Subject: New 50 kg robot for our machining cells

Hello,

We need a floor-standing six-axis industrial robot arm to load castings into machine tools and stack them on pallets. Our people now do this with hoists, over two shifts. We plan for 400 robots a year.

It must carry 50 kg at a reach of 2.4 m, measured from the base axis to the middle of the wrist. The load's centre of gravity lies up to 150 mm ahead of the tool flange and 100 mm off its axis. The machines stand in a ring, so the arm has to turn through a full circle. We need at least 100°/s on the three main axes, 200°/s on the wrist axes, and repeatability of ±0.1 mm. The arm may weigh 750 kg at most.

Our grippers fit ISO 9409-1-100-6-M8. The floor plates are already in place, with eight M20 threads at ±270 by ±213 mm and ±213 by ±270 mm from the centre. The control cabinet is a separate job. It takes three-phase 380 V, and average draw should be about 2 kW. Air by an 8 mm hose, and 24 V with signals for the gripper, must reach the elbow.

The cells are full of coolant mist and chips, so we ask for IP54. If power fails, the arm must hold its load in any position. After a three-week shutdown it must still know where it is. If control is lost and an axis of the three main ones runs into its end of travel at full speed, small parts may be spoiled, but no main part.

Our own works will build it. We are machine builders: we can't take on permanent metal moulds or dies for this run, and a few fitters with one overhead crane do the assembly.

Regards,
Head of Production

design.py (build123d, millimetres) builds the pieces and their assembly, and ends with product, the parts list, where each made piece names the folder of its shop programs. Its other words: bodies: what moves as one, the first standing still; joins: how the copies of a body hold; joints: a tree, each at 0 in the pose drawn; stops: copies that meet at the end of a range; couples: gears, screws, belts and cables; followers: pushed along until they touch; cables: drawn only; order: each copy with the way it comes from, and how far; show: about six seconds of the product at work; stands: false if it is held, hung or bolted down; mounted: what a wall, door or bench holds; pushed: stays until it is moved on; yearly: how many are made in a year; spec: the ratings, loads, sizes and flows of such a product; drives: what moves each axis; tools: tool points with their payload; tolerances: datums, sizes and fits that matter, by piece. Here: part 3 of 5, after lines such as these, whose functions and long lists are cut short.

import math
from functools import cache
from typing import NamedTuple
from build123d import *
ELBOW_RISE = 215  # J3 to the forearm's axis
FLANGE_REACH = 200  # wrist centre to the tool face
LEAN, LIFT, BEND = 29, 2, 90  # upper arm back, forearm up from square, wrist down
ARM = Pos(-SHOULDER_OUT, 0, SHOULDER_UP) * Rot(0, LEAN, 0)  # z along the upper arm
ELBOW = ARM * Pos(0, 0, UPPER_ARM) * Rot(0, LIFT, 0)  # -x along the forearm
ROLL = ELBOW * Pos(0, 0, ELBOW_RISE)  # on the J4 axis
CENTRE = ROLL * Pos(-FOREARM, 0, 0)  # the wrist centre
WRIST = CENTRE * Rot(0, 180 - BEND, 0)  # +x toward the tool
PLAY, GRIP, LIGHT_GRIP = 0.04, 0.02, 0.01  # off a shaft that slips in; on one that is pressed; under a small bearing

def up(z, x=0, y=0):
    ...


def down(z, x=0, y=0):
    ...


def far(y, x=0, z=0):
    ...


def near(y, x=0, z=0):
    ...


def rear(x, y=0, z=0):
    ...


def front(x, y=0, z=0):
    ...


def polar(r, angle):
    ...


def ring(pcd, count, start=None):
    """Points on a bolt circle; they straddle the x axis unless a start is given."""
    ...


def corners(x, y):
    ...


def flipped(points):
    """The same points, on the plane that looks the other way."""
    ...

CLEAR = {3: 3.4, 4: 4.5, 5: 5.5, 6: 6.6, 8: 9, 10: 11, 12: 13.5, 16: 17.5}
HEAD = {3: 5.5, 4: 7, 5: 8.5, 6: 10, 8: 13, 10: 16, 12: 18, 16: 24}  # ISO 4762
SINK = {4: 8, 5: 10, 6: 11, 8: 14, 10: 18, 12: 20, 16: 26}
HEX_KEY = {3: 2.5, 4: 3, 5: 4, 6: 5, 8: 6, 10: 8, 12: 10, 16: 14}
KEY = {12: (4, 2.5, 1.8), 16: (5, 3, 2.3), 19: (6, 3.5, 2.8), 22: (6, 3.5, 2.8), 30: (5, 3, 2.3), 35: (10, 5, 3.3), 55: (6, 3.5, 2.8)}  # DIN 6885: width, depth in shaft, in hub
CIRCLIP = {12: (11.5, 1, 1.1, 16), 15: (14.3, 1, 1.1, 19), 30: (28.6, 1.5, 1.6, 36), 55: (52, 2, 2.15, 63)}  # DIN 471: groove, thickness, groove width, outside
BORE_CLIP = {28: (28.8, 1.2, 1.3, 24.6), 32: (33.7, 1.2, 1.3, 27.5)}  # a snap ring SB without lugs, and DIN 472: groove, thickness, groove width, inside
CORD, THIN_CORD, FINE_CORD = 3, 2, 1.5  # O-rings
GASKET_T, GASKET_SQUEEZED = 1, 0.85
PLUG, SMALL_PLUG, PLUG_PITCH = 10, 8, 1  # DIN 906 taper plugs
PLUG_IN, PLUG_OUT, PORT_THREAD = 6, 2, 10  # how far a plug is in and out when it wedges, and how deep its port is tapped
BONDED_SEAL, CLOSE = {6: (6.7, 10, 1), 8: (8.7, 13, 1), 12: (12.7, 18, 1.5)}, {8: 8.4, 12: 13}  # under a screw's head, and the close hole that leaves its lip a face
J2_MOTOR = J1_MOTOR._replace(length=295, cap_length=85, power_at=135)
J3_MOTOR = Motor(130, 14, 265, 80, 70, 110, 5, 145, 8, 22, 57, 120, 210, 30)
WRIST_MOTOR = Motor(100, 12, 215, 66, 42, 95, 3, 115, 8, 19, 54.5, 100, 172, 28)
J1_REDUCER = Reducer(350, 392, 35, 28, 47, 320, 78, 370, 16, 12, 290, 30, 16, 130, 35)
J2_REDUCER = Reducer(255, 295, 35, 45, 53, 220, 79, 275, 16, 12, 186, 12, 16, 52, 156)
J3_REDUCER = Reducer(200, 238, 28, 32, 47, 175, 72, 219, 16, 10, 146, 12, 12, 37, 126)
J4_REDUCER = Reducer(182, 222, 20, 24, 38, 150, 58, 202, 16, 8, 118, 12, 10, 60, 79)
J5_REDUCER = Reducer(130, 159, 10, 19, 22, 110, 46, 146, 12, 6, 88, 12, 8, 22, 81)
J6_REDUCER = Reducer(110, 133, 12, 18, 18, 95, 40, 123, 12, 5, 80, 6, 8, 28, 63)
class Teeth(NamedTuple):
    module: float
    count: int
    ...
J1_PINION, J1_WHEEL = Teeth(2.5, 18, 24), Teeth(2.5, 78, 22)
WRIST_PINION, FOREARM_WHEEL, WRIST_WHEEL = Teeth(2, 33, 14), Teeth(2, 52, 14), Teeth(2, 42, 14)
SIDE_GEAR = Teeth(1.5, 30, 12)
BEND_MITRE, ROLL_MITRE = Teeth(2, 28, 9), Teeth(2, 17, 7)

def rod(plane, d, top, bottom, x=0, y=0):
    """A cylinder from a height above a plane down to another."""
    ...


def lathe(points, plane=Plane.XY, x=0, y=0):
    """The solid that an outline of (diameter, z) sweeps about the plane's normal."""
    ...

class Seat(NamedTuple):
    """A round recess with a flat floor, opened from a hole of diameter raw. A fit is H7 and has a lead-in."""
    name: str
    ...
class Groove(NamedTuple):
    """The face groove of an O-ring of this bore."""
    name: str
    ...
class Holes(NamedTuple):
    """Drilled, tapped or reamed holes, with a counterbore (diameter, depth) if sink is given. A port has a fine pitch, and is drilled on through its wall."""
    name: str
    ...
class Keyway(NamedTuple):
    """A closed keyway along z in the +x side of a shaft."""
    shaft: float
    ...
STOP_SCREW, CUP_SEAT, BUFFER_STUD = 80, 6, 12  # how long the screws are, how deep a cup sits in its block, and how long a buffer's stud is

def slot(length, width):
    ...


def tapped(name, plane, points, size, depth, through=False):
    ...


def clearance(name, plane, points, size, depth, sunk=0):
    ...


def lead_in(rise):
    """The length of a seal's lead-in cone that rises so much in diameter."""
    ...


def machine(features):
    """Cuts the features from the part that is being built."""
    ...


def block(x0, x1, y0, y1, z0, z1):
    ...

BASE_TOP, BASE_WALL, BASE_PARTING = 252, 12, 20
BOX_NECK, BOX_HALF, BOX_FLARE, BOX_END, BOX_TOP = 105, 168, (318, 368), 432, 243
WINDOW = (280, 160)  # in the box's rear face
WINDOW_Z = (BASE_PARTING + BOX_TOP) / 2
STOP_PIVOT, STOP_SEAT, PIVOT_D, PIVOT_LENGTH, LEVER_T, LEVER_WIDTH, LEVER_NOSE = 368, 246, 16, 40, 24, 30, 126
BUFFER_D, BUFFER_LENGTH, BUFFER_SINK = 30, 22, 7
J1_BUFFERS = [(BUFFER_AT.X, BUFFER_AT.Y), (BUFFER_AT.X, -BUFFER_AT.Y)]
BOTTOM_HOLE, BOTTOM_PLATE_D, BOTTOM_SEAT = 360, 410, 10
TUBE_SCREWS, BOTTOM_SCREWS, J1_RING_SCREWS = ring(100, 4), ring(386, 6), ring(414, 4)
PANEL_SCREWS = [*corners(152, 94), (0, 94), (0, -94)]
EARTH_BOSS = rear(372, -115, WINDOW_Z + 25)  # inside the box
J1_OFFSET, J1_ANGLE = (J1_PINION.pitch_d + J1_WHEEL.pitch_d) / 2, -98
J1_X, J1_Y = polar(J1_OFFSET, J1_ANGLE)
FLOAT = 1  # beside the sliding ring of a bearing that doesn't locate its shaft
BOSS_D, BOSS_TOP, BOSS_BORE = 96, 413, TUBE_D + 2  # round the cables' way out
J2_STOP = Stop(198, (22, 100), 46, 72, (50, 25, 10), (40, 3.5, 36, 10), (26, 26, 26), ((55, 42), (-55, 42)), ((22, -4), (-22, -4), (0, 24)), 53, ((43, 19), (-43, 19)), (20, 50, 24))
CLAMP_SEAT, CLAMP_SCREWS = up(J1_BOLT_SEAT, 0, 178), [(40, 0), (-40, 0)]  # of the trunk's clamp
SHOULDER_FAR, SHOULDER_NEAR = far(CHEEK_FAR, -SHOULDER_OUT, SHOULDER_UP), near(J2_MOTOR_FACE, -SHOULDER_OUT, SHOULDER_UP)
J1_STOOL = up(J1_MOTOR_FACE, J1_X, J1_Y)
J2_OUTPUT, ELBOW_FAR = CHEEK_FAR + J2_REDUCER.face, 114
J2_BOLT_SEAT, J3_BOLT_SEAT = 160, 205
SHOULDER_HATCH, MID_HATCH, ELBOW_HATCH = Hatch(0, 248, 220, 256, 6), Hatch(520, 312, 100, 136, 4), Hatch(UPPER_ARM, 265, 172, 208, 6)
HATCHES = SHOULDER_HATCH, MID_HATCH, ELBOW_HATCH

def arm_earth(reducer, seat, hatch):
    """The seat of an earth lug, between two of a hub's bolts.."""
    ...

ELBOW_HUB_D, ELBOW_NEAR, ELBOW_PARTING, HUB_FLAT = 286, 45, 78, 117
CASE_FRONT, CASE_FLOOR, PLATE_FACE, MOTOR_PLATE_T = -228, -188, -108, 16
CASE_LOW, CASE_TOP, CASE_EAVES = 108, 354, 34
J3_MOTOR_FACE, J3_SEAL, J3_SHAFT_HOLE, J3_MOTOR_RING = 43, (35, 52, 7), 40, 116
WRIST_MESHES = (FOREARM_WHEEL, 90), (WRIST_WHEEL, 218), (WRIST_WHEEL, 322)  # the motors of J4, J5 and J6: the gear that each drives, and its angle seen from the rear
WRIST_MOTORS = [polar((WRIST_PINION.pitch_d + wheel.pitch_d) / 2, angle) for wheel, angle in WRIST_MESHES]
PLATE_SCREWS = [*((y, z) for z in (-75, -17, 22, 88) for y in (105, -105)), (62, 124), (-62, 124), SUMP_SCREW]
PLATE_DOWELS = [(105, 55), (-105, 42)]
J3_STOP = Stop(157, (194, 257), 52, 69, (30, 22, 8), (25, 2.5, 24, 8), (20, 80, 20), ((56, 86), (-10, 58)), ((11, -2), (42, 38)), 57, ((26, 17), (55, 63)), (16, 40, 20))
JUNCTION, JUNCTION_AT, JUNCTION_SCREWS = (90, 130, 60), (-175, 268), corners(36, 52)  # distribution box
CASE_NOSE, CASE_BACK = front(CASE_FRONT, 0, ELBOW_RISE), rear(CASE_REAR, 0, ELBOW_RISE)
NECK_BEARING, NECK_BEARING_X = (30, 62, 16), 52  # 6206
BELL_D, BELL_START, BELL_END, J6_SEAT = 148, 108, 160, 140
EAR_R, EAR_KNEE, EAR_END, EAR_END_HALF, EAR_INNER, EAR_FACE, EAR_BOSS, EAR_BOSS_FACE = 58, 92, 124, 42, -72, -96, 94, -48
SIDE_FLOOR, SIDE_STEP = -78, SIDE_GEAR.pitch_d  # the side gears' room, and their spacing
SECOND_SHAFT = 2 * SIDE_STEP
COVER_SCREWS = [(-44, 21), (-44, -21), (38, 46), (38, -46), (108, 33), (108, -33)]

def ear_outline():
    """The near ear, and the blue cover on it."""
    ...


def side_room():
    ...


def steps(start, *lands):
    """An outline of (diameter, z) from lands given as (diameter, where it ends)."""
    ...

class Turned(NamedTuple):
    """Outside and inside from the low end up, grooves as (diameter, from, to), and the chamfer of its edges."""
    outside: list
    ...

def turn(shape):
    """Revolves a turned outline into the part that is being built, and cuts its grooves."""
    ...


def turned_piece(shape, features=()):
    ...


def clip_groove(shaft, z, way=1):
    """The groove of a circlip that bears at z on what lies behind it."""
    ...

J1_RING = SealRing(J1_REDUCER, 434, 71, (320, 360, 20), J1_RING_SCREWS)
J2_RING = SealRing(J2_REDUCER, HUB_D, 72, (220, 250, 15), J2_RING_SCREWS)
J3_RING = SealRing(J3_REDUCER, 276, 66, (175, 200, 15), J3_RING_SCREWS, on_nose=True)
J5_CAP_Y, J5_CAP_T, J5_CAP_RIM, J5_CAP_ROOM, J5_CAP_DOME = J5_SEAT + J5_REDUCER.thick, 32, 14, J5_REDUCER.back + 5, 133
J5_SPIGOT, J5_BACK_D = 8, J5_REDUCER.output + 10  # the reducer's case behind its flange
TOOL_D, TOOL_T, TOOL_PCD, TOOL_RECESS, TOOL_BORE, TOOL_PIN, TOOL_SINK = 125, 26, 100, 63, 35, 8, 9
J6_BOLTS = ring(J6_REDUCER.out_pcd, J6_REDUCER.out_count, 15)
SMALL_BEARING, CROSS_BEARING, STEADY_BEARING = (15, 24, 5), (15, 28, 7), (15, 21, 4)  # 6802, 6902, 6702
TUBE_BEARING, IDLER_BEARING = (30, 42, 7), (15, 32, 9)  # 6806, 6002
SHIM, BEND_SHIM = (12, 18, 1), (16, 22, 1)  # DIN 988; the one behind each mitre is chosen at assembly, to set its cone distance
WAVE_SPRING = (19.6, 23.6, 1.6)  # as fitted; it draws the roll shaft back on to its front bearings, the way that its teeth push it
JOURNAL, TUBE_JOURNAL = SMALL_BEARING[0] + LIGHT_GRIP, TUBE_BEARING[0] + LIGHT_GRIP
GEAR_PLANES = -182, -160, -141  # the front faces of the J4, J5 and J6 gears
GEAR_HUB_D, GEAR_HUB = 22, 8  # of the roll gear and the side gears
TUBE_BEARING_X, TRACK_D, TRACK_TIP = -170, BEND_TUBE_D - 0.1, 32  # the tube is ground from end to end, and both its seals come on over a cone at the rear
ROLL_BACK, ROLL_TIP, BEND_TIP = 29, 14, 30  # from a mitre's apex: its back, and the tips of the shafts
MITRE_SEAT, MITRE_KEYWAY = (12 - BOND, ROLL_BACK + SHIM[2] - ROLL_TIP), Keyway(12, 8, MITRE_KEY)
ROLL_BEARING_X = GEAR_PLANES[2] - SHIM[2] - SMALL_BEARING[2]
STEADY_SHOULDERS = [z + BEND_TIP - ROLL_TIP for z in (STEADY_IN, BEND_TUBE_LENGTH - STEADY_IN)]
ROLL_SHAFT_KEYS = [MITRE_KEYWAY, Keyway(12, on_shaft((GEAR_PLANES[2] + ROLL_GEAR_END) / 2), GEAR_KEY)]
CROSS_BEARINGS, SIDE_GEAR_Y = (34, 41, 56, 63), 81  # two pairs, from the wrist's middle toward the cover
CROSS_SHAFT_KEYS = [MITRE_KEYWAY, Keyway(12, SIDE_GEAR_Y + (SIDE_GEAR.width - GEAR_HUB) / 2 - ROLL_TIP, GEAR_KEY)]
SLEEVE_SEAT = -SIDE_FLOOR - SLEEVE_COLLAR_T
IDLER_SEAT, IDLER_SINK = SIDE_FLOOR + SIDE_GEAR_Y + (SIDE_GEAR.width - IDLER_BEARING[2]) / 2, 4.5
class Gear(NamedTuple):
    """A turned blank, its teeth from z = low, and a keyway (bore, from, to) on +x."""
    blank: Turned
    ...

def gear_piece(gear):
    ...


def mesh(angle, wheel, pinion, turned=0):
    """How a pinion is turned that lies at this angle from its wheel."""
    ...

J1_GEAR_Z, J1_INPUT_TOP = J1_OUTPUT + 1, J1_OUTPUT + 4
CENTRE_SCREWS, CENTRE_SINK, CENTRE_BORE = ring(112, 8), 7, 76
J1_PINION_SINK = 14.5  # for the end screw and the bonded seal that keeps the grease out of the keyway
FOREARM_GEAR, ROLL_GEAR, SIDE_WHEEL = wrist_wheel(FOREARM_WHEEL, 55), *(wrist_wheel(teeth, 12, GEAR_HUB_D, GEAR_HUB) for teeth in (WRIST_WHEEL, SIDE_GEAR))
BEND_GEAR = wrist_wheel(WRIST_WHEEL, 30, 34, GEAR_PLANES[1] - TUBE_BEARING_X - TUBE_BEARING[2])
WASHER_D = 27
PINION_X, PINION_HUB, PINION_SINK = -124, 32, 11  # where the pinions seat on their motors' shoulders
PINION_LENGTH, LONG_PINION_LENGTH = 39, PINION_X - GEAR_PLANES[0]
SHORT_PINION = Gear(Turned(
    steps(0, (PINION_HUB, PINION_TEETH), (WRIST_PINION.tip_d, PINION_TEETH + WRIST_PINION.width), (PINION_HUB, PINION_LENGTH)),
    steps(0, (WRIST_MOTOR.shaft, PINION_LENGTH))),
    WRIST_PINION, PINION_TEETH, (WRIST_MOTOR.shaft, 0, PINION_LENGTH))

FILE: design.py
LONG_PINION = Gear(Turned(
    steps(0, (WRIST_PINION.tip_d, WRIST_PINION.width), (PINION_HUB, LONG_PINION_LENGTH)),
    steps(0, (WASHER_D + 1, PINION_SINK), (WRIST_MOTOR.shaft, LONG_PINION_LENGTH))),
    WRIST_PINION, 0, (WRIST_MOTOR.shaft, 0, LONG_PINION_LENGTH))
IDLER_CLIP, IDLER_RACE, IDLER_HUB = BORE_CLIP[IDLER_BEARING[1]], IDLER_SEAT - SIDE_FLOOR - SIDE_GEAR_Y, (38, 2.2)  # the hub backs the circlip's groove
IDLER = Gear(Turned(
    steps(-IDLER_HUB[1], (IDLER_HUB[0], 0), (SIDE_GEAR.tip_d, SIDE_GEAR.width)),
    steps(-IDLER_HUB[1], (IDLER_BEARING[1] - LIGHT_GRIP, IDLER_RACE + IDLER_BEARING[2]), (IDLER_BEARING[1] - 3, SIDE_GEAR.width)),
    [(IDLER_CLIP[0], IDLER_RACE - IDLER_CLIP[2], IDLER_RACE)]), SIDE_GEAR, 0)


def make_forearm_gear():
    return gear_piece(FOREARM_GEAR)


def make_bend_gear():
    return gear_piece(BEND_GEAR)


def make_roll_gear():
    return gear_piece(ROLL_GEAR)


def make_wrist_pinion():
    return gear_piece(SHORT_PINION)


def make_forearm_pinion():
    return gear_piece(LONG_PINION)


def make_side_gear():
    return gear_piece(SIDE_WHEEL)


def make_idler_gear():
    return gear_piece(IDLER)


# ================================================================ milled plates
MOTOR_PLATE_SINK, WRIST_MOTOR_RING = 9, 80
WRIST_MOTOR_BOLTS = [(y + a, z + b) for y, z in WRIST_MOTORS for a, b in ring(WRIST_MOTOR.pcd, 4)]


def motor_plate_outline():
    with BuildSketch() as plate:
        with Locations((0, HUB_FLAT + 1.5 - ELBOW_RISE)):
            Rectangle(2 * ELBOW_FAR - 1, CASE_TOP - HUB_FLAT - 3.5, align=(Align.CENTER, Align.MIN))
        fillet(plate.vertices().group_by(Axis.Y)[-1], CASE_EAVES)
        fillet(plate.vertices().group_by(Axis.Y)[0], 6)
    return plate.sketch


MOTOR_PLATE_CUTS = [
    *[cut for y, z in WRIST_MOTORS for cut in (Seat("pinion passage", up(MOTOR_PLATE_T, y, z), WRIST_PINION.tip_d + 4, MOTOR_PLATE_T + 0.5),
                                               Seat("motor pilot", up(MOTOR_PLATE_T, y, z), WRIST_MOTOR.pilot,
                                                    WRIST_MOTOR.pilot_length + 0.3, WRIST_PINION.tip_d + 4, True, 0.5),
                                               Groove("motor O-ring", up(MOTOR_PLATE_T - WRIST_MOTOR.pilot_length, y, z), WRIST_MOTOR_RING))],
    tapped("motor screws", up(MOTOR_PLATE_T), WRIST_MOTOR_BOLTS, 8, MOTOR_PLATE_T, True),  # they open into the gear case, so their screws are set with sealant
    Seat("room for the roll gear's hub", down(0), GEAR_HUB_D + 4, GEAR_HUB + 1.5),
    clearance("plate screws", up(MOTOR_PLATE_T), PLATE_SCREWS, 6, MOTOR_PLATE_T, MOTOR_PLATE_SINK),
    Holes("dowels", up(MOTOR_PLATE_T), PLATE_DOWELS, 6.03, MOTOR_PLATE_T, "ream", True),
]


def make_motor_plate():
    with BuildPart() as plate:
        extrude(motor_plate_outline(), amount=MOTOR_PLATE_T)
        machine(MOTOR_PLATE_CUTS)
    return plate.part


COVER_T, COVER_EDGE, COVER_SINK = 6, 1.5, 2.5
WRIST_COVER_CUTS = [Holes("screws", up(COVER_T), COVER_SCREWS, CLEAR[4], COVER_T, through=True, sink=(9, COVER_SINK))]


def make_wrist_cover():
    with BuildPart() as cover:
        extrude(ear_outline(), amount=COVER_T)
        chamfer(cover.edges().group_by(Axis.Z)[-1], COVER_EDGE)
        machine(WRIST_COVER_CUTS)
    return cover.part


# The dog lays the swinging stop against a buffer at 181.5 degrees either way, and on to the iron at 184; it pushes it back from the other side.
LEVER_CUTS = [Holes("pivot", up(LEVER_T), [(0, 0)], PIVOT_D, LEVER_T, "ream", True)]


def lever_outline():
    with BuildSketch() as lever:
        heel, neck = LEVER_WIDTH / 2 - 1, -LEVER_WIDTH / 2
        with BuildLine():
            ThreePointArc((0, -heel), (heel, 0), (0, heel))
            Polyline((0, heel), (neck, LEVER_WIDTH / 2), (-LEVER_NOSE, LEVER_WIDTH / 2))
            ThreePointArc((-LEVER_NOSE, LEVER_WIDTH / 2), (-LEVER_NOSE - LEVER_WIDTH / 2, 0), (-LEVER_NOSE, -LEVER_WIDTH / 2))
            Polyline((-LEVER_NOSE, -LEVER_WIDTH / 2), (neck, -LEVER_WIDTH / 2), (0, -heel))
        make_face()
    return lever.sketch


def make_swinging_stop():
    with BuildPart() as lever:
        extrude(lever_outline(), amount=LEVER_T)
        machine(LEVER_CUTS)
    return lever.part


def stop_block_outline(stop):
    inward, first, last = stop.flanks
    along = lambda side, reach: (side * (stop.seat.X + polar(reach, stop.half)[1]), polar(reach, stop.half)[0])
    with BuildSketch() as outline:
        Polygon(along(1, -inward), along(1, first), *stop.back, along(-1, last), along(-1, -inward), align=None)
        fillet(outline.vertices(), 3)
    return outline.sketch


def stop_block_cuts(stop):
    """The dowels' holes are blind, and keep them in."""
    return [clearance("screws", up(stop.top), stop.screws, 12, stop.top, stop.top - stop.grip),
            Holes("dowels", down(0), flipped(stop.dowels), stop.dowel[0] + 0.03, stop.dowel[1] - stop.dowel[2] + 1, "ream"),
            *(Seat("cup seat", end, stop.cup[0], CUP_SEAT, 0, True, 0.5) for end in stop.ends)]


def make_shoulder_stop_block():
    return flat_piece(stop_block_outline(J2_STOP), J2_STOP.top, stop_block_cuts(J2_STOP))


def make_elbow_stop_block():
    return flat_piece(stop_block_outline(J3_STOP), J3_STOP.top, stop_block_cuts(J3_STOP))


# A cup bears its joint's peak torque and the arm's weight. In a crash it folds, and is changed with its buffer: J2's takes 1.9 kJ in 24 mm at 78 kN,
# and J3's 0.55 kJ in 16 mm at 35 kN, which is the loaded arm at full speed and its fall over that way.
def crush_cup(stop):
    d, wall, free, head = stop.cup
    return Turned(steps(-CUP_SEAT, (d - PLAY, free), (stop.buffer[0], free + head)), steps(-CUP_SEAT, (d - 2 * wall, free), (0, free + head)))


def crush_cup_cuts(stop):
    return [tapped("buffer thread", up(stop.cup[2] + stop.cup[3]), [(0, 0)], stop.buffer[2], stop.cup[3], True)]


def make_shoulder_crush_cup():
    return turned_piece(crush_cup(J2_STOP), crush_cup_cuts(J2_STOP))


def make_elbow_crush_cup():
    return turned_piece(crush_cup(J3_STOP), crush_cup_cuts(J3_STOP))


# ================================================================ sheet pieces
SHEET, PANEL_T = 3, 4
PANEL = (2 * BOX_HALF - 8, BOX_TOP - BASE_PARTING - 6)
SOCKETS, SOCKET_CUTOUT, SOCKET_SCREWS = [(-68, 0), (-14, 0)], (35, 112), corners(16, 65)  # bulkhead housings of size 24 B
AIR_INLET, AIR_D, EARTH = (-118, 48), 14, (-118, -48)
DOOR_AT, DOOR, DOOR_OPENING, DOOR_SCREWS = (80, 0), (108, 132), (82, 106), corners(47, 59)
BOARD, BOARD_T, BOARD_HOLES, STANDOFF = (72, 96), 1.6, corners(31, 43), (4.2, 8)
CELL_HOLDERS, HOLDER_PEGS, BOARD_PLUG = [(-26, -28), (-26, -9), (-26, 10)], [(2.75, 6), (49.25, -6)], (-14, 36)  # each holder from its plus pin
GLAND_D, GLAND_PITCH = 50, 1.5  # of the conduits' glands
HARNESS_POSTS, ARM_CLAMP_SCREWS = [(17, 40), (17, -40)], [(20, 0), (-20, 0)]  # of the clamps on the panel and on the arm's middle cover
DOOR_CUTS = [Holes("standoffs", up(SHEET), BOARD_HOLES, STANDOFF[0], SHEET, through=True)]
PANEL_CUTS = [
    tapped("socket screws", up(PANEL_T), [(x + a, y + b) for x, y in SOCKETS for a, b in SOCKET_SCREWS], 4, PANEL_T, True),
    tapped("door screws", up(PANEL_T), [(DOOR_AT[0] + a, DOOR_AT[1] + b) for a, b in DOOR_SCREWS], 4, PANEL_T, True),
]


def pierce(points, d):
    """Round holes in the sketch that is being drawn."""
    add([Face(Wire.make_circle(d / 2)).moved(Pos(*point)) for point in points], mode=Mode.SUBTRACT)


def flat_piece(sketch, thickness, features=()):
    with BuildPart() as piece:
        extrude(sketch, amount=thickness)
        if features:
            machine(features)
    return piece.part


def bottom_plate_flat():
    with BuildSketch() as flat:
        Circle(BOTTOM_PLATE_D / 2)
        pierce(BOTTOM_SCREWS, CLEAR[6])
    return flat.sketch


def make_bottom_plate():
    return flat_piece(bottom_plate_flat(), SHEET)


def bottom_gasket_flat():
    with BuildSketch() as flat:
        add(bottom_plate_flat())
        pierce([(0, 0)], BOTTOM_HOLE)
    return flat.sketch


def make_bottom_gasket():
    return flat_piece(bottom_gasket_flat(), GASKET_T)


def connector_panel_flat():
    with BuildSketch() as flat:
        RectangleRounded(*PANEL, 6)
        with Locations(*SOCKETS):
            RectangleRounded(*SOCKET_CUTOUT, 2, mode=Mode.SUBTRACT)
        with Locations(DOOR_AT):
            RectangleRounded(*DOOR_OPENING, 5, mode=Mode.SUBTRACT)
        pierce([AIR_INLET], AIR_D + 0.5)
        pierce([EARTH, *HARNESS_POSTS], CLEAR[6])
        pierce(PANEL_SCREWS, CLEAR[6] + 0.4)
    return flat.sketch


def make_connector_panel():
    return flat_piece(connector_panel_flat(), PANEL_T, PANEL_CUTS)


def panel_gasket_flat():
    with BuildSketch() as flat:
        RectangleRounded(*PANEL, 6)
        RectangleRounded(*WINDOW, 20, mode=Mode.SUBTRACT)
        pierce(PANEL_SCREWS, CLEAR[6] + 0.4)
    return flat.sketch


def make_panel_gasket():
    return flat_piece(panel_gasket_flat(), GASKET_T)


def battery_door_flat():
    with BuildSketch() as flat:
        RectangleRounded(*DOOR, 6)
        pierce(DOOR_SCREWS, CLEAR[4] + 0.3)
    return flat.sketch


def make_battery_door():
    return flat_piece(battery_door_flat(), SHEET, DOOR_CUTS)


def door_gasket_flat():
    with BuildSketch() as flat:
        add(battery_door_flat())
        RectangleRounded(*DOOR_OPENING, 5, mode=Mode.SUBTRACT)
    return flat.sketch


def make_door_gasket():
    return flat_piece(door_gasket_flat(), GASKET_T)


def hatch_gasket_flat(hatch):
    with BuildSketch() as flat:
        Circle(hatch.cover / 2)
        pierce([(0, 0)], hatch.hole)
        pierce(hatch.points, CLEAR[6] + 0.4)
    return flat.sketch


def make_shoulder_gasket():
    return flat_piece(hatch_gasket_flat(SHOULDER_HATCH), GASKET_T)


def make_arm_gasket():
    return flat_piece(hatch_gasket_flat(MID_HATCH), GASKET_T)


def make_elbow_gasket():
    return flat_piece(hatch_gasket_flat(ELBOW_HATCH), GASKET_T)


def hatch_flat(hatch):
    with BuildSketch() as flat:
        Circle(hatch.cover / 2)
        pierce(hatch.points, CLEAR[6] + 0.4)
        if hatch is MID_HATCH:
            pierce(ARM_CLAMP_SCREWS, CLEAR[6])
        else:
            pierce([(0, 0)], GLAND_D + 0.5)
    return flat.sketch


def make_shoulder_cover():
    return flat_piece(hatch_flat(SHOULDER_HATCH), SHEET)


def make_arm_cover():
    return flat_piece(hatch_flat(MID_HATCH), SHEET)


def make_elbow_cover():
    return flat_piece(hatch_flat(ELBOW_HATCH), SHEET)


def end_washer_flat():
    with BuildSketch() as flat:
        Circle(WASHER_D / 2)
        pierce([(0, 0)], CLEAR[6])
    return flat.sketch


def make_end_washer():
    return flat_piece(end_washer_flat(), SHEET)


def wrist_gasket_flat():
    with BuildSketch() as flat:
        add(ear_outline())
        add(side_room(), mode=Mode.SUBTRACT)
        pierce(COVER_SCREWS, CLEAR[4])
    return flat.sketch


def make_wrist_gasket():
    return flat_piece(wrist_gasket_flat(), GASKET_T)


def make_battery_board():
    with BuildPart() as board:
        with BuildSketch():
            Rectangle(*BOARD)
            pierce(BOARD_HOLES, 3.2)
            pierce([(x + a, y + b) for x, y in CELL_HOLDERS for a, b in HOLDER_PEGS], 2.6)
        extrude(amount=BOARD_T)
    return board.part


# ================================================================ bought parts
GAP = 0.1  # across a bought unit's running faces


def hexagon(across, low, high):
    with BuildSketch(up(low)) as sketch:
        RegularPolygon(across / 2, 6, major_radius=False)
    return Solid.extrude(sketch.sketch.face(), (0, 0, high - low))


def shank(size, length):
    return [(0, -length), (size - 1.2, -length), (size, -length + 0.6), (size, 0)]


@cache
def cap_screw(size, length):
    """ISO 4762."""
    with BuildPart() as screw:
        add(lathe([*shank(size, length), (HEAD[size], 0), (HEAD[size], 0.9 * size), (0.9 * HEAD[size], size), (0, size)]))
        add(hexagon(HEX_KEY[size], 0.45 * size, size), mode=Mode.SUBTRACT)
    return screw.part


@cache
def button_screw(size, length):
    """ISO 7380."""
    head, high, key = {3: (5.7, 1.65, 2), 4: (7.6, 2.2, 2.5), 6: (10.5, 3.3, 4)}[size]
    with BuildPart() as screw:
        add(lathe([*shank(size, length), (head, 0), (head, 0.15 * high), (0.9 * head, 0.45 * high),
                   (0.72 * head, 0.78 * high), (0.48 * head, high), (0, high)]))
        add(hexagon(key, 0.4 * high, high), mode=Mode.SUBTRACT)
    return screw.part


@cache
def set_screw(size, length):
    """ISO 4026."""
    with BuildPart() as screw:
        add(lathe([*shank(size, length), (0, 0)]))
        add(hexagon(size / 2, -0.4 * length, 0), mode=Mode.SUBTRACT)
    return screw.part


@cache
def taper_plug(size):
    """DIN 906. Its thread tapers 1 in 16, and wedges where it is as wide as the port's, at z = 0."""
    with BuildPart() as plug:
        add(lathe([(0, -PLUG_IN), (size - 1.2, -PLUG_IN), (size - (PLUG_IN - 0.5) / 16, 0.5 - PLUG_IN), (size + PLUG_OUT / 16, PLUG_OUT), (0, PLUG_OUT)]))
        add(hexagon(size / 2, PLUG_OUT - 4, PLUG_OUT), mode=Mode.SUBTRACT)
    return plug.part

def shoulder_screw():
    """ISO 7379, 16 x 40 with an M12 thread."""
    with BuildPart() as screw:
        add(lathe([*shank(12, 18), (PIVOT_D - PLAY, 0), (PIVOT_D - PLAY, PIVOT_LENGTH), (24, PIVOT_LENGTH), (24, PIVOT_LENGTH + 11), (0, PIVOT_LENGTH + 11)]))
        add(hexagon(8, PIVOT_LENGTH + 5, PIVOT_LENGTH + 11), mode=Mode.SUBTRACT)
    return screw.part


def sleeve(bore, d, length, edge=0):
    return turned_piece(Turned(steps(0, (d, length)), steps(0, (bore, length)) if bore else (), edge=edge))


def raceway(size, gap=0):
    """The inner ring's outside, with the groove that the balls run in."""
    bore, d, width = size
    shoulder, deep = bore + 0.32 * (d - bore) + gap, 0.1 * (d - bore)
    return [(shoulder - sunk * deep, share * width) for sunk, share in ((0, 0.28), (1, 0.42), (1, 0.58), (0, 0.72))]


@cache
def inner_ring(size):
    (bore, _, width), race = size, raceway(size)
    return turned_piece(Turned([(race[0][0], 0), *race, (race[0][0], width)], steps(0, (bore, width)), edge=0.3))


@cache
def outer_ring(size):
    """With the balls and seals."""
    (bore, d, width), balls = size, raceway(size, GAP)
    inner, lip = balls[0][0], d - 0.3 * (d - bore)
    with BuildPart() as bearing:
        add(lathe([(inner, 0.3), (lip, 0.3), (lip, 0), (d - 0.6, 0), (d, 0.3), (d, width - 0.3), (d - 0.6, width),
                   (lip, width), (lip, width - 0.3), (inner, width - 0.3), *balls[::-1]]))
    return bearing.part


@cache
def lip_seal(size):
    """DIN 3760: its back lies on z = 0, and its rubber jacket is 0.3 over its bore."""
    bore, d, width = size
    k = min(1, width / 7)
    with BuildPart() as seal:
        add(lathe([(bore + 3 * k, 0), (d - k, 0), (d + 0.3, 0.5), (d + 0.3, width), (d - 3 * k, width), (d - 3 * k, 2 * k), (bore + 5 * k, 2 * k),
                   (bore + 4 * k, width - 1.5 * k), (bore + 1.5 * k, width - 1.5 * k), (bore - 0.6 * k, width - 3 * k)]))
    return seal.part


@cache
def o_ring(bore, cord=CORD):
    with BuildPart() as seal:
        Torus((bore + cord) / 2, cord / 2)
    return seal.part


@cache
def circlip(shaft):
    """DIN 471."""
    groove, thick, _, outside = CIRCLIP[shaft]
    with BuildPart() as clip:
        add(sleeve(groove, outside, thick))
        add(block(-outside, 0, -0.08 * shaft, 0.08 * shaft, 0, thick), mode=Mode.SUBTRACT)
    return clip.part


@cache
def bore_circlip(bore):
    """DIN 472, or a snap ring."""
    groove, thick, _, inside = BORE_CLIP[bore]
    with BuildPart() as clip:
        add(sleeve(inside, groove, thick))
        add(block(-groove, 0, -2.5, 2.5, 0, thick), mode=Mode.SUBTRACT)
    return clip.part


@cache
def parallel_key(shaft, length):
    """DIN 6885 A, lying as in the +x side of its shaft."""
    width, depth, _ = KEY[shaft]
    with BuildPart() as key:
        extrude(Plane((shaft / 2 - depth, 0, 0), (0, 0, 1), (1, 0, 0)) * slot(length, width), amount=min(width, 8))
    return key.part


def wave_spring():
    """Three waves of strip 0.3 thick, drawn 0.1 into either face that they press."""
    (bore, d, high), strip = WAVE_SPRING, 0.3
    rise = lambda angle: (high - strip) / 2 + (high + 0.2 - strip) / 2 * math.cos(math.radians(3 * angle))
    rims = [Edge.make_spline([(*polar(across / 2, angle), rise(angle)) for angle in range(0, 360, 15)], periodic=True) for across in (bore, d)]
    with BuildPart() as spring:
        add(Solid.extrude(Face.make_surface_from_curves(*rims), (0, 0, strip)))
    return spring.part


def buffer():
    return turned_piece(Turned(steps(0, (BUFFER_D, BUFFER_LENGTH)), steps(0, (CLEAR[6], BUFFER_LENGTH - BUFFER_SINK), (SINK[6], BUFFER_LENGTH)), edge=1))


@cache
def stud_buffer(stop):
    """The polyurethane is bonded to a steel disc, which has the stud."""
    d, length, stud = stop.buffer
    with BuildPart() as pad:
        add(lathe([*shank(stud, BUFFER_STUD), (d, 0), (d, length - 2), (d - 4, length), (0, length)]))
    return pad.part


# ---------------------------------------------------------------- servo motors: stator housing, rotor, brake and encoder
def motor_inside(motor):
    """Rotor diameter, where the rotor starts and ends, and where the brake starts."""
    return 0.58 * motor.flange, 0.14 * motor.length, 0.64 * motor.length, 0.76 * motor.length


def motor_side(motor):
    return motor.flange * 17 / 18


def motor_socket(motor, power):
    """Where the cable leaves a motor's angled plug, toward the motor's back."""
    d, out = (motor.socket, motor.socket + 13) if power else (0.7 * motor.socket, 0.7 * motor.socket + 10)
    return d, motor_side(motor) / 2 + out, motor.power_at if power else motor.signal_at


@cache
def stator(motor):
    side, (rotor_d, _, _, brake) = motor_side(motor), motor_inside(motor)
    flute = HEAD[motor.bolt] / 2 + 0.03 * motor.flange
    with BuildPart() as housing:
        with BuildSketch():
            RectangleRounded(motor.flange, motor.flange, motor.flange / 12)
            pierce(ring(motor.pcd, 4), CLEAR[motor.bolt])
        extrude(amount=motor.plate)
        # front shield, stator pack and brake housing, fluted for the screws
        for low, high, width in ((motor.plate, 0.34 * motor.length, side), (0.34 * motor.length, 0.82 * motor.length, side - 2),
                                 (0.82 * motor.length, motor.length, side)):
            with BuildSketch(up(low)) as section:
                Rectangle(width, width)
                chamfer(section.vertices(), 0.2 * side)
                pierce(ring(motor.pcd, 4), 2 * flute)
            extrude(amount=high - low)
        add(lathe([(0, 0), (motor.pilot - PLAY, 0), (motor.pilot - PLAY, -motor.pilot_length + 0.5),
                   (motor.pilot - 1, -motor.pilot_length), (0, -motor.pilot_length)]))
        for power in (True, False):
            d, out, z = motor_socket(motor, power)
            add(lathe([(0, side / 2 - 2), (d + 5, side / 2 - 2), (d + 5, side / 2 + 3), (d - 3, side / 2 + 3), (d - 3, side / 2 + 7),
                       (d, side / 2 + 7), (d, out - 4), (d - 8, out), (0, out)], rear(0, 0, z)))
        if motor is J2_MOTOR:  # the cover of the brake's terminals
            with BuildSketch(front(2 - side / 2, 0, motor.length - 65)):
                RectangleRounded(60, 60, 6)
            extrude(amount=18, taper=5)
        journal = motor.shaft + 6 + GAP
        add(lathe([(0, -9), (journal, -9), (journal, motor.plate), (rotor_d + 2, motor.plate), (rotor_d + 2, brake - 12),
                   (journal, brake - 12), (journal, brake), (0.66 * side, brake),
                   (0.66 * side, motor.length - 10), (journal, motor.length - 10), (journal, motor.length), (0, motor.length)]), mode=Mode.SUBTRACT)
    return housing.part


@cache
def rotor(motor):
    rotor_d, low, high, brake = motor_inside(motor)
    journal, shoulder = motor.shaft + 6, PINION_X - PLATE_FACE if motor is WRIST_MOTOR else -motor.pilot_length
    end = end_screw(motor)
    with BuildPart() as shaft:
        turn(Turned(steps(-motor.shaft_length, (motor.shaft, shoulder), (journal, motor.plate + GAP), (journal + 12, low), (rotor_d, high),
                          (journal + 12, brake - 12 - GAP), (journal, motor.length), (10, motor.length + 12)),
                    steps(-motor.shaft_length, (end, -motor.shaft_length + END_THREAD), (0, motor.length + 12))))
        length = 0.5 * motor.shaft_length
        add(parallel_key(motor.shaft, length).moved(Pos(0, 0, shoulder - 6 - length / 2)))
    return shaft.part


END_THREAD = 28


def end_screw(motor):
    return {35: 12, 22: 8, 19: 6}[motor.shaft]


@cache
def brake(motor):
    return turned_piece(Turned(steps(motor_inside(motor)[3], (0.66 * motor_side(motor), motor.length - 14)),
                               steps(motor_inside(motor)[3], (motor.shaft + 7, motor.length - 14))))


@cache
def encoder(motor):
    with BuildPart() as cap:
        with BuildSketch(up(motor.length)):
            RectangleRounded(motor.cap, motor.cap, motor.cap / 8)
        extrude(amount=motor.cap_length)
        fillet(cap.edges().group_by(Axis.Z)[-1], 3)
        add(rod(Plane.XY, 11, motor.length + 14, motor.length), mode=Mode.SUBTRACT)
    return cap.part


# ---------------------------------------------------------------- cycloidal reducers: case, output carrier and input
def pin_ring(unit):
    """The case's ring of pins, which the two main bearings flank: its bore, and where it lies."""
    middle = (unit.ahead - unit.back) / 2
    reach = (unit.ahead + unit.back) / 5
    return unit.output - 0.02 * unit.output - 2, middle - reach, middle + reach


def out_points(unit):
    return ring(unit.out_pcd, unit.out_count, 0) if unit is J1_REDUCER else J6_BOLTS if unit is J6_REDUCER else unit.out_holes


OUT_THREAD = {16: 28, 12: 24, 8: 17}
THROUGH_SINK = {10: 11, 8: 8.5}  # J4 and J5 are bolted through their carriers
CARRIER_IN, END_PLATE = 2, 2
J6_BEARINGS = -13, 23  # the J6 input's two 6902, in its carrier between a snap ring and a shoulder


def reducer_case(unit):
    pins, low, high = pin_ring(unit)
    sunk = THROUGH_SINK[unit.case_bolt] if unit is J4_REDUCER else 0
    back, end_plate, holes = -unit.back, [], [clearance("case screws", up(unit.thick), unit.case_holes, unit.case_bolt, unit.thick, sunk)]
    if unit is J5_REDUCER:  # an end plate carries the rear bearing of its overhung input
        back, end_plate = back - END_PLATE, [(unit.bore + GAP, back + CARRIER_IN - 0.5)]
        holes.append(Holes("screw ways", down(back), unit.out_holes, SINK[unit.out_bolt], END_PLATE + CARRIER_IN, through=True))
    shape = Turned(steps(back, *[(J5_BACK_D, -J5_SPIGOT)] * (unit is J5_REDUCER), (unit.case - PLAY, 0), (unit.flange - 0.1, unit.thick), (unit.case - PLAY, unit.ahead)),
                   steps(back, *end_plate, (unit.output + GAP, low), (pins + GAP, high), (unit.output + GAP, unit.ahead)))
    return turned_piece(shape, holes)


def reducer_output(unit, *seal):
    pins, low, high = pin_ring(unit)
    back = -unit.back + CARRIER_IN
    inside, grooves = steps(back, (unit.bore + GAP, unit.face)), []
    if unit is J6_REDUCER:
        groove, _, width, _ = BORE_CLIP[unit.bore]
        inside = steps(back, (unit.bore, J6_BEARINGS[1] + CROSS_BEARING[2]), (unit.bore - 3, unit.face - SMALL_PLUG), (SMALL_PLUG, unit.face))
        grooves = [(groove, J6_BEARINGS[0] - width, J6_BEARINGS[0])]
    shape = Turned(steps(back, (unit.output, low - GAP), (pins, high + GAP), (unit.output - PLAY, unit.face)), inside, grooves)
    if unit in (J4_REDUCER, J5_REDUCER):
        holes = clearance("through bolts", down(back), unit.out_holes, unit.out_bolt, unit.face - back, THROUGH_SINK[unit.out_bolt])
    else:
        holes = Holes("output threads", up(unit.face), out_points(unit), unit.out_bolt, OUT_THREAD[unit.out_bolt], through=True)
    return turned_piece(shape, [holes, *([Groove("O-ring", up(unit.face), *seal)] if seal else [])])


J2_OUT_RING, J3_OUT_RING, J4_OUT_RING, J5_OUT_RING = 158, 122, 135, 101  # O-ring bores
J3_NOSE_RING = J3_REDUCER.case - 0.5


def j1_input():
    top = J1_INPUT_TOP - BASE_TOP
    return turned_piece(Turned(steps(-J1_REDUCER.back + 4, (J1_REDUCER.bore, top)), steps(-J1_REDUCER.back + 4, (CENTRE_BORE, top))),
                        [Holes("threads", up(top), CENTRE_SCREWS, 6, 16, through=True)])


INPUT_TIP = 50  # an input gear's length beyond its motor's shaft


def input_gear(motor, seal, tip):
    """The reducer's input gear on its motor's shaft, in the motor's frame."""
    end, top, bolt = -motor.shaft_length, -motor.pilot_length - 3, end_screw(motor)
    with BuildPart() as gear:
        turn(Turned([*steps(end - INPUT_TIP, (tip, end - 12)), (seal[0] - 4, end - 12), *steps(end - 12 + lead_in(4), (seal[0], top))],
                    steps(end - INPUT_TIP, (CLOSE[bolt], end), (motor.shaft, top)), edge=0.2))
        add(block(0, motor.shaft / 2 + KEY[motor.shaft][2], -KEY[motor.shaft][0] / 2, KEY[motor.shaft][0] / 2, end + 6, top), mode=Mode.SUBTRACT)
    return gear.part


def j4_input():
    """Hollow; z = 0 at its gear's shoulder, z toward the rear."""
    seat, nose = TUBE_BEARING_X - GEAR_PLANES[0], CASE_FRONT - J4_REDUCER.face + 6 - GEAR_PLANES[0]
    with BuildPart() as shaft:
        turn(Turned(steps(nose, (J4_REDUCER.bore, 0), (55, seat + TUBE_BEARING[2])),
                    steps(nose, (38, seat - FLOAT), (TUBE_BEARING[1], seat + TUBE_BEARING[2])), [clip_groove(55, WRIST_WHEEL.width)]))
        add(parallel_key(55, 12).moved(Pos(0, 0, 7)))
    return shaft.part


def j5_input():
    """z runs from its mitre's apex."""
    return turned_piece(Turned(steps(INPUT_MITRE.web + 0.5, (INPUT_MITRE.bore, INPUT_MITRE.back + BEND_SHIM[2]), (J5_REDUCER.bore, J5_CAP_Y + J5_REDUCER.back + 1))),
                        [BEND_KEYWAY])


def j6_input():
    """z runs from its mitre's apex; its eccentrics lie between the two bearings."""
    (first, second), width = (J6_SEAT - SECOND_SHAFT + z for z in J6_BEARINGS), CROSS_BEARING[2]
    return turned_piece(Turned(steps(ROLL_TIP, (MITRE_SEAT[0], ROLL_TIP + MITRE_SEAT[1]), (JOURNAL, first + width), (18, first + width + 2),
                                     (J6_REDUCER.bore - 2, second - 2), (18, second), (JOURNAL, second + width))),
                        [MITRE_KEYWAY._replace(middle=ROLL_TIP + MITRE_KEYWAY.middle)])


# ---------------------------------------------------------------- ground mitre gears, bought in lapped pairs: apex at the origin, back toward +z
MITRE_PLAY, SET_SCREW = 0.06, 4


class Mitre(NamedTuple):
    teeth: Teeth
    bore: float
    hub: float
    web: float
    back: float
    screw_z: float

    @property
    def screw_length(self):
        return 5 if self.hub - self.bore < 20 else 12

    @property
    def screw_plane(self):
        return Plane((-self.bore / 2 - self.screw_length, 0, self.screw_z), (0, 0, 1), (-1, 0, 0))


TUBE_MITRE = Mitre(BEND_MITRE, 30, 44, BEND_TIP + 0.5, NECK_BEARING_X, 42)
INPUT_MITRE = TUBE_MITRE._replace(bore=16, back=48, screw_z=40)
SMALL_MITRE = Mitre(ROLL_MITRE, 12, 24, ROLL_TIP - 0.5, ROLL_BACK, 24.5)
BEND_KEYWAY = Keyway(INPUT_MITRE.bore, 40, 16)


@cache
def mitre_gear(mitre):
    """With a tooth and the keyway on +x, and the set screw opposite."""
    m, count = mitre.teeth.module, mitre.teeth.count
    cone, alpha = mitre.teeth.pitch_d / math.sqrt(2), math.radians(20)
    toe = 1 - mitre.teeth.width / cone
    involute = lambda a: math.tan(a) - a
    half = lambda h: ((math.pi * m / 2 - MITRE_PLAY) / (2 * cone) + involute(alpha) - involute(math.acos(min(1, cone * math.cos(alpha) / (cone + h))))) * math.sqrt(2)
    rim = lambda h, scale=1: (scale * (cone + h) * math.sqrt(2), scale * (cone - h) / math.sqrt(2))  # (diameter, z) at a height over the pitch cone
    point = lambda h, side, scale: Vector(rim(h, scale)[0] / 2, side * rim(h, scale)[0] / 2 * math.tan(half(h)), rim(h, scale)[1])
    heights, root = [-1.5 * m, -0.6 * m, 0, 0.5 * m, 0.95 * m], -1.25 * m
    ends = []
    for scale in (toe + 0.004, 0.99):
        left, right = ([point(h, side, scale) for h in heights] for side in (-1, 1))
        ends.append(Wire([Edge.make_spline(left), Edge.make_line(left[-1], right[-1]), Edge.make_spline(right[::-1]), Edge.make_line(right[0], left[0])]))
    tooth = Solid.make_loft(ends, ruled=True)
    with BuildPart() as gear:
        lip, heel = rim(root - 1, toe), rim(root - 2)
        add(lathe([(mitre.bore, mitre.web), *([(lip[0], mitre.web)] if lip[1] < mitre.web else []), lip, rim(root, toe),
                   rim(root), heel, (mitre.hub, heel[1]), (mitre.hub, mitre.back - 1),
                   (min(mitre.hub - 2, mitre.bore + 8), mitre.back - 1), (min(mitre.hub - 2, mitre.bore + 8), mitre.back), (mitre.bore, mitre.back)]))
        with PolarLocations(0, count):
            add(tooth)
        width, _, deep = KEY[mitre.bore]
        add(block(0, mitre.bore / 2 + deep, -width / 2, width / 2, 0, mitre.back), mode=Mode.SUBTRACT)
        add(rod(mitre.screw_plane, SET_SCREW, 5, -mitre.screw_length - 1), mode=Mode.SUBTRACT)
    return gear.part


# ---------------------------------------------------------------- sockets and cable fittings
SOCKET_FLANGE, SOCKET_FLANGE_T, SOCKET_DEPTH = (43, 144), 5, 22
SOCKET_SEAT = PANEL_T + GASKET_SQUEEZED
UNION_SEAL, SCREW_SEAL = (14.7, 22, 1.5), BONDED_SEAL[6]


def socket_gasket():
    with BuildPart() as gasket:
        with BuildSketch():
            RectangleRounded(*SOCKET_FLANGE, 5)
            RectangleRounded(*SOCKET_CUTOUT, 2, mode=Mode.SUBTRACT)
            pierce(SOCKET_SCREWS, CLEAR[4])
        extrude(amount=GASKET_T)
    return gasket.part


def panel_socket():
    with BuildPart() as socket:
        with BuildSketch():
            RectangleRounded(*SOCKET_FLANGE, 5)
            pierce(SOCKET_SCREWS, CLEAR[4])
        extrude(amount=SOCKET_FLANGE_T)
        with BuildSketch():
            RectangleRounded(41, 120, 6)
        extrude(amount=28)
        with BuildSketch(up(28)):
            RectangleRounded(35, 114, 4)
        extrude(amount=-14, mode=Mode.SUBTRACT)
        with BuildSketch():
            RectangleRounded(SOCKET_CUTOUT[0] - 1, SOCKET_CUTOUT[1] - 1, 3)
        extrude(amount=-SOCKET_DEPTH)
    return socket.part


@cache
def air_union():
    with BuildPart() as union:
        add(hexagon(17, 0, 8))
        add(rod(Plane.XY, AIR_D, 16, -18))
        add(rod(Plane.XY, 5, 16, -18), mode=Mode.SUBTRACT)
    return union.part


def union_nut():
    with BuildPart() as nut:
        add(hexagon(17, 0, 5))
        add(rod(Plane.XY, AIR_D, 5, 0), mode=Mode.SUBTRACT)
    return nut.part


TRUNK = {"power": (16, (-6, 0)), "signal": (10, (9, -5)), "tool": (7, (-1, 14)), "air": (8, (8, 7)), "earth": (5, (0, -13))}  # diameter, and place in the bundle; it bends toward +x
CONDUIT_D, GLAND_THREAD, GLAND_BORE, GLAND_LENGTH, GLAND_NUT = 42, 12, 40, 46, 6  # corrugated conduit NW 36
GRIP_D, GRIP_SEAT, GRIP_LENGTH = 42, 8, 16  # the grommet in a gland or in the trunk's clamp
GLAND_SEAL = (GLAND_D, 58, GASKET_T)


def grommet():
    """It grips the trunk's five lines at each end of a loop, and serves either way round."""
    with BuildPart() as entry:
        turn(Turned(steps(-GRIP_LENGTH / 2, (GRIP_D + 0.6, GRIP_LENGTH / 2))))
        for d, at in TRUNK.values():
            add(rod(Plane.XY, d, GRIP_LENGTH, -GRIP_LENGTH, *at), mode=Mode.SUBTRACT)
    return entry.part


def conduit_gland():
    """The conduit's end turns freely in it."""
    with BuildPart() as gland:
        add(hexagon(60, 0, 10))
        turn(Turned(steps(-GLAND_THREAD, (GLAND_D, 0), (GLAND_D + 4, GLAND_LENGTH)), edge=1))
        add(lathe([(0, -GLAND_THREAD), *steps(-GLAND_THREAD, (GLAND_BORE, GRIP_SEAT), (GRIP_D, GRIP_SEAT + GRIP_LENGTH), (CONDUIT_D + 1, GLAND_LENGTH)), (0, GLAND_LENGTH)]),
            mode=Mode.SUBTRACT)
    return gland.part


def gland_nut():
    with BuildPart() as nut:
        add(hexagon(60, 0, GLAND_NUT))
        add(rod(Plane.XY, GLAND_D, GLAND_NUT, 0), mode=Mode.SUBTRACT)
    return nut.part


TUBE_WAYS = {"J1 power": (14, (18, -4)), "J1 signal": (8, (8, -18)), "J2 power": (14, (-17, -6)), "J2 signal": (8, (-5, -19)),
             **{name: (TRUNK[name][0], place) for name, place in zip(TRUNK, ((0, 17), (15, 13), (-20, 7), (-14, 15), (11, 4)))}}  # diameter, and place in the cable tube
INSERT_DEPTH, INSERT_RIM = 18, 4


def tube_grommet():
    """It sits in the turret's boss over the tube, which it closes, and turns with the turret."""
    with BuildPart() as entry:
        turn(Turned(steps(-INSERT_DEPTH, (BOSS_BORE + 3, 0), (BOSS_D - 12, INSERT_RIM))))
        for d, at in TUBE_WAYS.values():
            add(rod(Plane.XY, d, INSERT_RIM, -INSERT_DEPTH, *at), mode=Mode.SUBTRACT)
    return entry.part


# Where each line passes the harness clamp; all but the air line leave their sockets at the same place
HARNESS_WAYS = {**{name: (SOCKETS[0][0], y) for name, y in (("J2 power", 20), ("power", -4), ("earth", -20), ("J1 power", -46))},
                **{name: (SOCKETS[1][0], y) for name, y in (("tool", 42), ("J2 signal", 12), ("J1 signal", 0), ("signal", -24))}, "air": (-86, AIR_INLET[1])}
HARNESS_STAND, CLAMP_T, CLAMP_THREAD = 76, 20, 12


def harness_clamp():
    """Stands behind the panel on two posts."""
    with BuildPart() as clamp:
        with BuildSketch(up(-HARNESS_STAND, -35)):
            RectangleRounded(122, 122, 6)
        extrude(amount=-CLAMP_T)
        add([rod(Plane.XY, 16, 0, -HARNESS_STAND, *at) for at in HARNESS_POSTS])
        add([rod(Plane.XY, 6, 0, -CLAMP_THREAD, *at) for at in HARNESS_POSTS], mode=Mode.SUBTRACT)
        add([rod(up(-HARNESS_STAND), TUBE_WAYS[name][0], 0, -CLAMP_T, *at) for name, at in HARNESS_WAYS.items()], mode=Mode.SUBTRACT)
    return clamp.part


ARM_CLAMP_LEVEL, ARM_CLAMP_WAYS = 34, {"power": 0, "signal": 16, "tool": -26, "air": -15}


def arm_clamp():
    """Hangs under the arm's middle cover; the cables pass along y."""
    with BuildPart() as clamp:
        with BuildSketch():
            RectangleRounded(66, CLAMP_T, 3)
        extrude(amount=-ARM_CLAMP_LEVEL - 13)
        add([rod(Plane.XY, 6, 0, -CLAMP_THREAD, *at) for at in ARM_CLAMP_SCREWS], mode=Mode.SUBTRACT)
        add([rod(far(0, x, -ARM_CLAMP_LEVEL), TRUNK[name][0], CLAMP_T, -CLAMP_T) for name, x in ARM_CLAMP_WAYS.items()], mode=Mode.SUBTRACT)
    return clamp.part


LOCK_T, LUG_T, LUG_LENGTH = 0.7, 0.9, 24


def earth_nut():
    """ISO 4032."""
    with BuildPart() as nut:
        add(hexagon(10, 0, 5.2))
        add(lathe([(6, 0), (10, 0), (11.6, 0.62), (11.6, 4.58), (10, 5.2), (6, 5.2)]), mode=Mode.INTERSECT)
    return nut.part


STANDOFF_THREAD = 6


def board_standoff():
    """Its head, which sinks into the door and clinches it, is left off"""
    d, length = STANDOFF
    return turned_piece(Turned(steps(0, (d, length)), steps(0, (0, length - STANDOFF_THREAD), (3, length)), edge=0))


CLAMP_FEET, CLAMP_GRIP, CLAMP_HIGH, CLAMP_LEVEL = 42, 90, 98, 70
CLAMP_LENGTH = 20  # to either side, along the trunk


def trunk_clamp():
    """Stands on two feet, and holds a grommet and the conduit's end; the trunk passes along y."""
    with BuildPart() as clamp:
        with BuildSketch(up(CLAMP_FEET)):
            RectangleRounded(100, 2 * CLAMP_LENGTH, 4)
        extrude(amount=CLAMP_HIGH - CLAMP_FEET)
        add([rod(Plane.XY, 16, CLAMP_FEET, 0, *at) for at in CLAMP_SCREWS])
        add(lathe([(0, -CLAMP_LENGTH), *steps(-CLAMP_LENGTH, (GLAND_BORE, -GRIP_LENGTH), (GRIP_D, 0), (CONDUIT_D + 1, CLAMP_LENGTH)), (0, CLAMP_LENGTH)],
                  far(0, 0, CLAMP_LEVEL)), mode=Mode.SUBTRACT)
        machine([clearance("screws", up(CLAMP_HIGH), CLAMP_SCREWS, 6, CLAMP_HIGH, CLAMP_HIGH - CLAMP_GRIP)])
    return clamp.part


def earth_lug():
    """DIN 46234, with its barrel toward +x."""
    with BuildPart() as lug:
        with BuildSketch():
            Circle(6)
            Rectangle(LUG_LENGTH - 8, 6, align=(Align.MIN, Align.CENTER))
            pierce([(0, 0)], 6.5)
        extrude(amount=LUG_T)
        add(rod(rear(LUG_LENGTH, 0, 3), 6.4, 0, -10))
    return lug.part


GLAND = 8  # how far a socket or gland stands off the distribution box
LEADS = {"J4 power": (9, 130, 296), "J4 signal": (6, 145, 296), "J5 power": (9, 128, 262), "J5 signal": (6, 145, 278), "J6 power": (9, 128, 225),
         "J6 signal": (6, 146, 232), "J3 power": (10, 144, 250), "J3 signal": (6, 153, 264)}  # diameter, and y and z on the elbow
BOX_WALL, BOX_LID, BOX_TERMINALS, BOX_GLAND = 4, 10, 24, (5, -33)  # the terminals' height, and the place of the trunk's gland
BOX_AIR, UNION_THREAD = front(-JUNCTION[0] / 2, BOX_GLAND[1] + TRUNK["air"][1][1], 35), 14


def distribution_box():
    """The trunk comes in by the lid and ends on the terminals. The motors' leads leave by the rear; the tool's socket and air union look forward."""
    length, width, high = JUNCTION
    with BuildPart() as box:
        with BuildSketch():
            RectangleRounded(length, width, 6)
        extrude(amount=high)
        chamfer(box.edges().group_by(Axis.Z)[-1], 2)
        with BuildSketch(up(BOX_WALL)):
            RectangleRounded(length - 2 * BOX_WALL, width - 2 * BOX_WALL, 3)
            pierce(JUNCTION_SCREWS, 18)
        extrude(amount=high - BOX_WALL - BOX_LID, mode=Mode.SUBTRACT)
        add([block(BOX_GLAND[0] - 18, length / 2 - 1, BOX_GLAND[1] - 20, 30, 1, BOX_TERMINALS), rod(BOX_AIR, AIR_D + 8, -1, -UNION_THREAD)])
        machine([clearance("screws", up(high), JUNCTION_SCREWS, 5, high, high - 8), Holes("gland", up(high), [BOX_GLAND], GLAND_D, GLAND_THREAD, through=True),
                 Holes("air union", BOX_AIR, [(0, 0)], AIR_D, UNION_THREAD, through=True)])
        ports = [(rear(length / 2, JUNCTION_AT[1] - z, y - ELBOW_FAR), d) for d, y, z in LEADS.values()]
        ports.append((front(-length / 2, 10, 20), 10))
        add([rod(plane, d + 4, GLAND, 0) for plane, d in ports])
        add([rod(plane, d, GLAND, 0) for plane, d in ports], mode=Mode.SUBTRACT)
        with BuildSketch(up(high - BOX_LID)):  # the lid's seam
            RectangleRounded(length, width, 6)
            RectangleRounded(length - 1.5, width - 1.5, 5.25, mode=Mode.SUBTRACT)
        extrude(amount=1, mode=Mode.SUBTRACT)
    return box.part


# ================================================================ where everything sits
def spots(plane, points, frame=Location()):
    return [frame * plane.location * Pos(*point) for point in points]


def spin(angle):
    return Rot(0, 0, angle)


OVER = Rot(180, 0, 0)
J1_UNIT, J2_UNIT, J3_UNIT = up(BASE_TOP).location, SHOULDER_FAR.location, ELBOW * far(ELBOW_FAR).location
J4_UNIT, J5_UNIT, J6_UNIT = ELBOW * CASE_NOSE.location, WRIST * near(J5_CAP_Y).location, WRIST * rear(J6_SEAT).location
J5_CARRIER = CENTRE * near(J5_CAP_Y).location
J1_DRIVE, J2_DRIVE, J3_DRIVE = J1_STOOL.location, SHOULDER_NEAR.location * spin(-90), ELBOW * near(J3_MOTOR_FACE).location
J1_PHASE = mesh(J1_ANGLE, J1_WHEEL, J1_PINION)
SHAFT_ENDS = [down(J1_GEAR_Z + J1_PINION_SINK, J1_X, J1_Y).location,
              *(drive * Pos(0, 0, -motor.shaft_length - INPUT_TIP) * OVER for drive, motor in ((J2_DRIVE, J2_MOTOR), (J3_DRIVE, J3_MOTOR)))]
WRIST_AXES = [ROLL * rear(0, *at).location for at in WRIST_MOTORS]
WRIST_DRIVES = [axis * Pos(0, 0, PLATE_FACE) * spin(sockets) for axis, sockets in zip(WRIST_AXES, (90, 180, 0))]
WRIST_SHAFTS = [axis * spin(mesh(angle, wheel, WRIST_PINION)) for axis, (wheel, angle) in zip(WRIST_AXES, WRIST_MESHES)]
PINION_ENDS = [shaft * Pos(0, 0, x) * OVER for shaft, x in zip(WRIST_SHAFTS, (GEAR_PLANES[0] + PINION_SINK, *[PINION_X - PINION_LENGTH] * 2))]
ALONG = ROLL * rear(0).location  # z is x on the forearm's axis
NECK = CENTRE * rear(0).location  # z runs from the wrist centre toward the elbow
BEND_SHAFT, BEND_INPUT = NECK * Pos(0, 0, BEND_TIP), CENTRE * far(0).location * spin(180 / BEND_MITRE.count)
ROLL_NECK = NECK * spin(180)
IDLER_PHASE = mesh(0, SIDE_GEAR, SIDE_GEAR, 180 - BEND)
SECOND_PHASE = mesh(0, SIDE_GEAR, SIDE_GEAR, IDLER_PHASE) % (360 / SIDE_GEAR.count)
CROSS = [CENTRE * near(0).location * spin(180), WRIST * near(0, SECOND_SHAFT).location * spin(SECOND_PHASE)]  # z runs toward the cover
IDLER_AT, SLEEVE_AT = WRIST * near(SIDE_FLOOR, SIDE_STEP).location, WRIST * near(-SLEEVE_SEAT, SECOND_SHAFT).location
ROLL_INPUT = WRIST * rear(SECOND_SHAFT).location * spin(-SECOND_PHASE)
SMALL_MITRES = [ROLL_NECK, *CROSS, ROLL_INPUT]
SMALL_BEARINGS = [NECK * Pos(0, 0, BEND_TIP), NECK * Pos(0, 0, BEND_TIP + SMALL_BEARING[2]), ALONG * Pos(0, 0, ROLL_BEARING_X)]
STEADY_BEARINGS = [NECK * Pos(0, 0, ROLL_TIP + z) for z in (STEADY_SHOULDERS[0] - STEADY_BEARING[2], STEADY_SHOULDERS[1])]
CROSS_BEARING_PLACES = [*(at * Pos(0, 0, y) for at in CROSS for y in CROSS_BEARINGS), *(J6_UNIT * Pos(0, 0, z) for z in J6_BEARINGS)]
SHAFT_KEYS = [at * Pos(0, 0, ROLL_TIP + MITRE_KEYWAY.middle) for at in SMALL_MITRES]
GEAR_KEYS = [at * Pos(0, 0, ROLL_TIP + ways[1].middle) for at, ways in ((ROLL_NECK, ROLL_SHAFT_KEYS), *((c, CROSS_SHAFT_KEYS) for c in CROSS))]
TOOL = WRIST * rear(FLANGE_REACH - TOOL_T).location
COVER = WRIST * near(EAR_FACE - GASKET_SQUEEZED).location
BOTTOM = down(BOTTOM_SEAT - GASKET_SQUEEZED).location
PANEL_AT = rear(BOX_END + GASKET_SQUEEZED, 0, WINDOW_Z).location
EARTH_POINTS = [PANEL_AT * Pos(*EARTH) * OVER * spin(-90), EARTH_BOSS.location * spin(-90),
                *(ARM * arm_earth(*hub).location * spin(180) for hub in ((J2_REDUCER, J2_BOLT_SEAT, SHOULDER_HATCH), (J3_REDUCER, J3_BOLT_SEAT, ELBOW_HATCH)))]
DOOR_PLACE = PANEL_AT * Pos(*DOOR_AT, PANEL_T + GASKET_SQUEEZED)
DOOR_FACE = DOOR_PLACE * Pos(0, 0, SHEET) * OVER  # z runs from the door's outside inward
LEVER = Pos(STOP_PIVOT, 0, STOP_SEAT)
J2_CUPS, J3_CUPS = ([unit * stop.place * end.location for end in stop.ends] for unit, stop in ((J2_UNIT, J2_STOP), (J3_UNIT, J3_STOP)))
BUFFERS = spots(up(STOP_SEAT), J1_BUFFERS)
HATCH_COVERS = [ARM * hatch.plane.offset(GASKET_SQUEEZED).location for hatch in HATCHES]
MOTOR_PLATE = ELBOW * CASE_BACK.location
JUNCTION_PLACE = ELBOW * far(ELBOW_FAR, *JUNCTION_AT).location
AIR_POINTS = [PANEL_AT * Pos(*AIR_INLET, PANEL_T), JUNCTION_PLACE * BOX_AIR.location]
GLAND_SEATS = [*(cover * Pos(0, 0, SHEET) for cover in HATCH_COVERS[::2]), JUNCTION_PLACE * Pos(*BOX_GLAND, JUNCTION[2])]
GLANDS = [seat * Pos(0, 0, GASKET_SQUEEZED) for seat in GLAND_SEATS]
# The four grommets, with z along the trunk toward the wrist and x toward the inside of the nearest bend
GRIPS = [CLAMP_SEAT.location * far(-GRIP_LENGTH / 2, 0, CLAMP_LEVEL).location * spin(90),
         *(gland * Pos(0, 0, GRIP_SEAT + GRIP_LENGTH / 2) * turned for gland, turned in zip(GLANDS, (OVER * spin(90), spin(90), OVER * spin(180))))]
RINGS = [(J1_UNIT, J1_RING), (J2_UNIT, J2_RING), (J3_UNIT, J3_RING)]
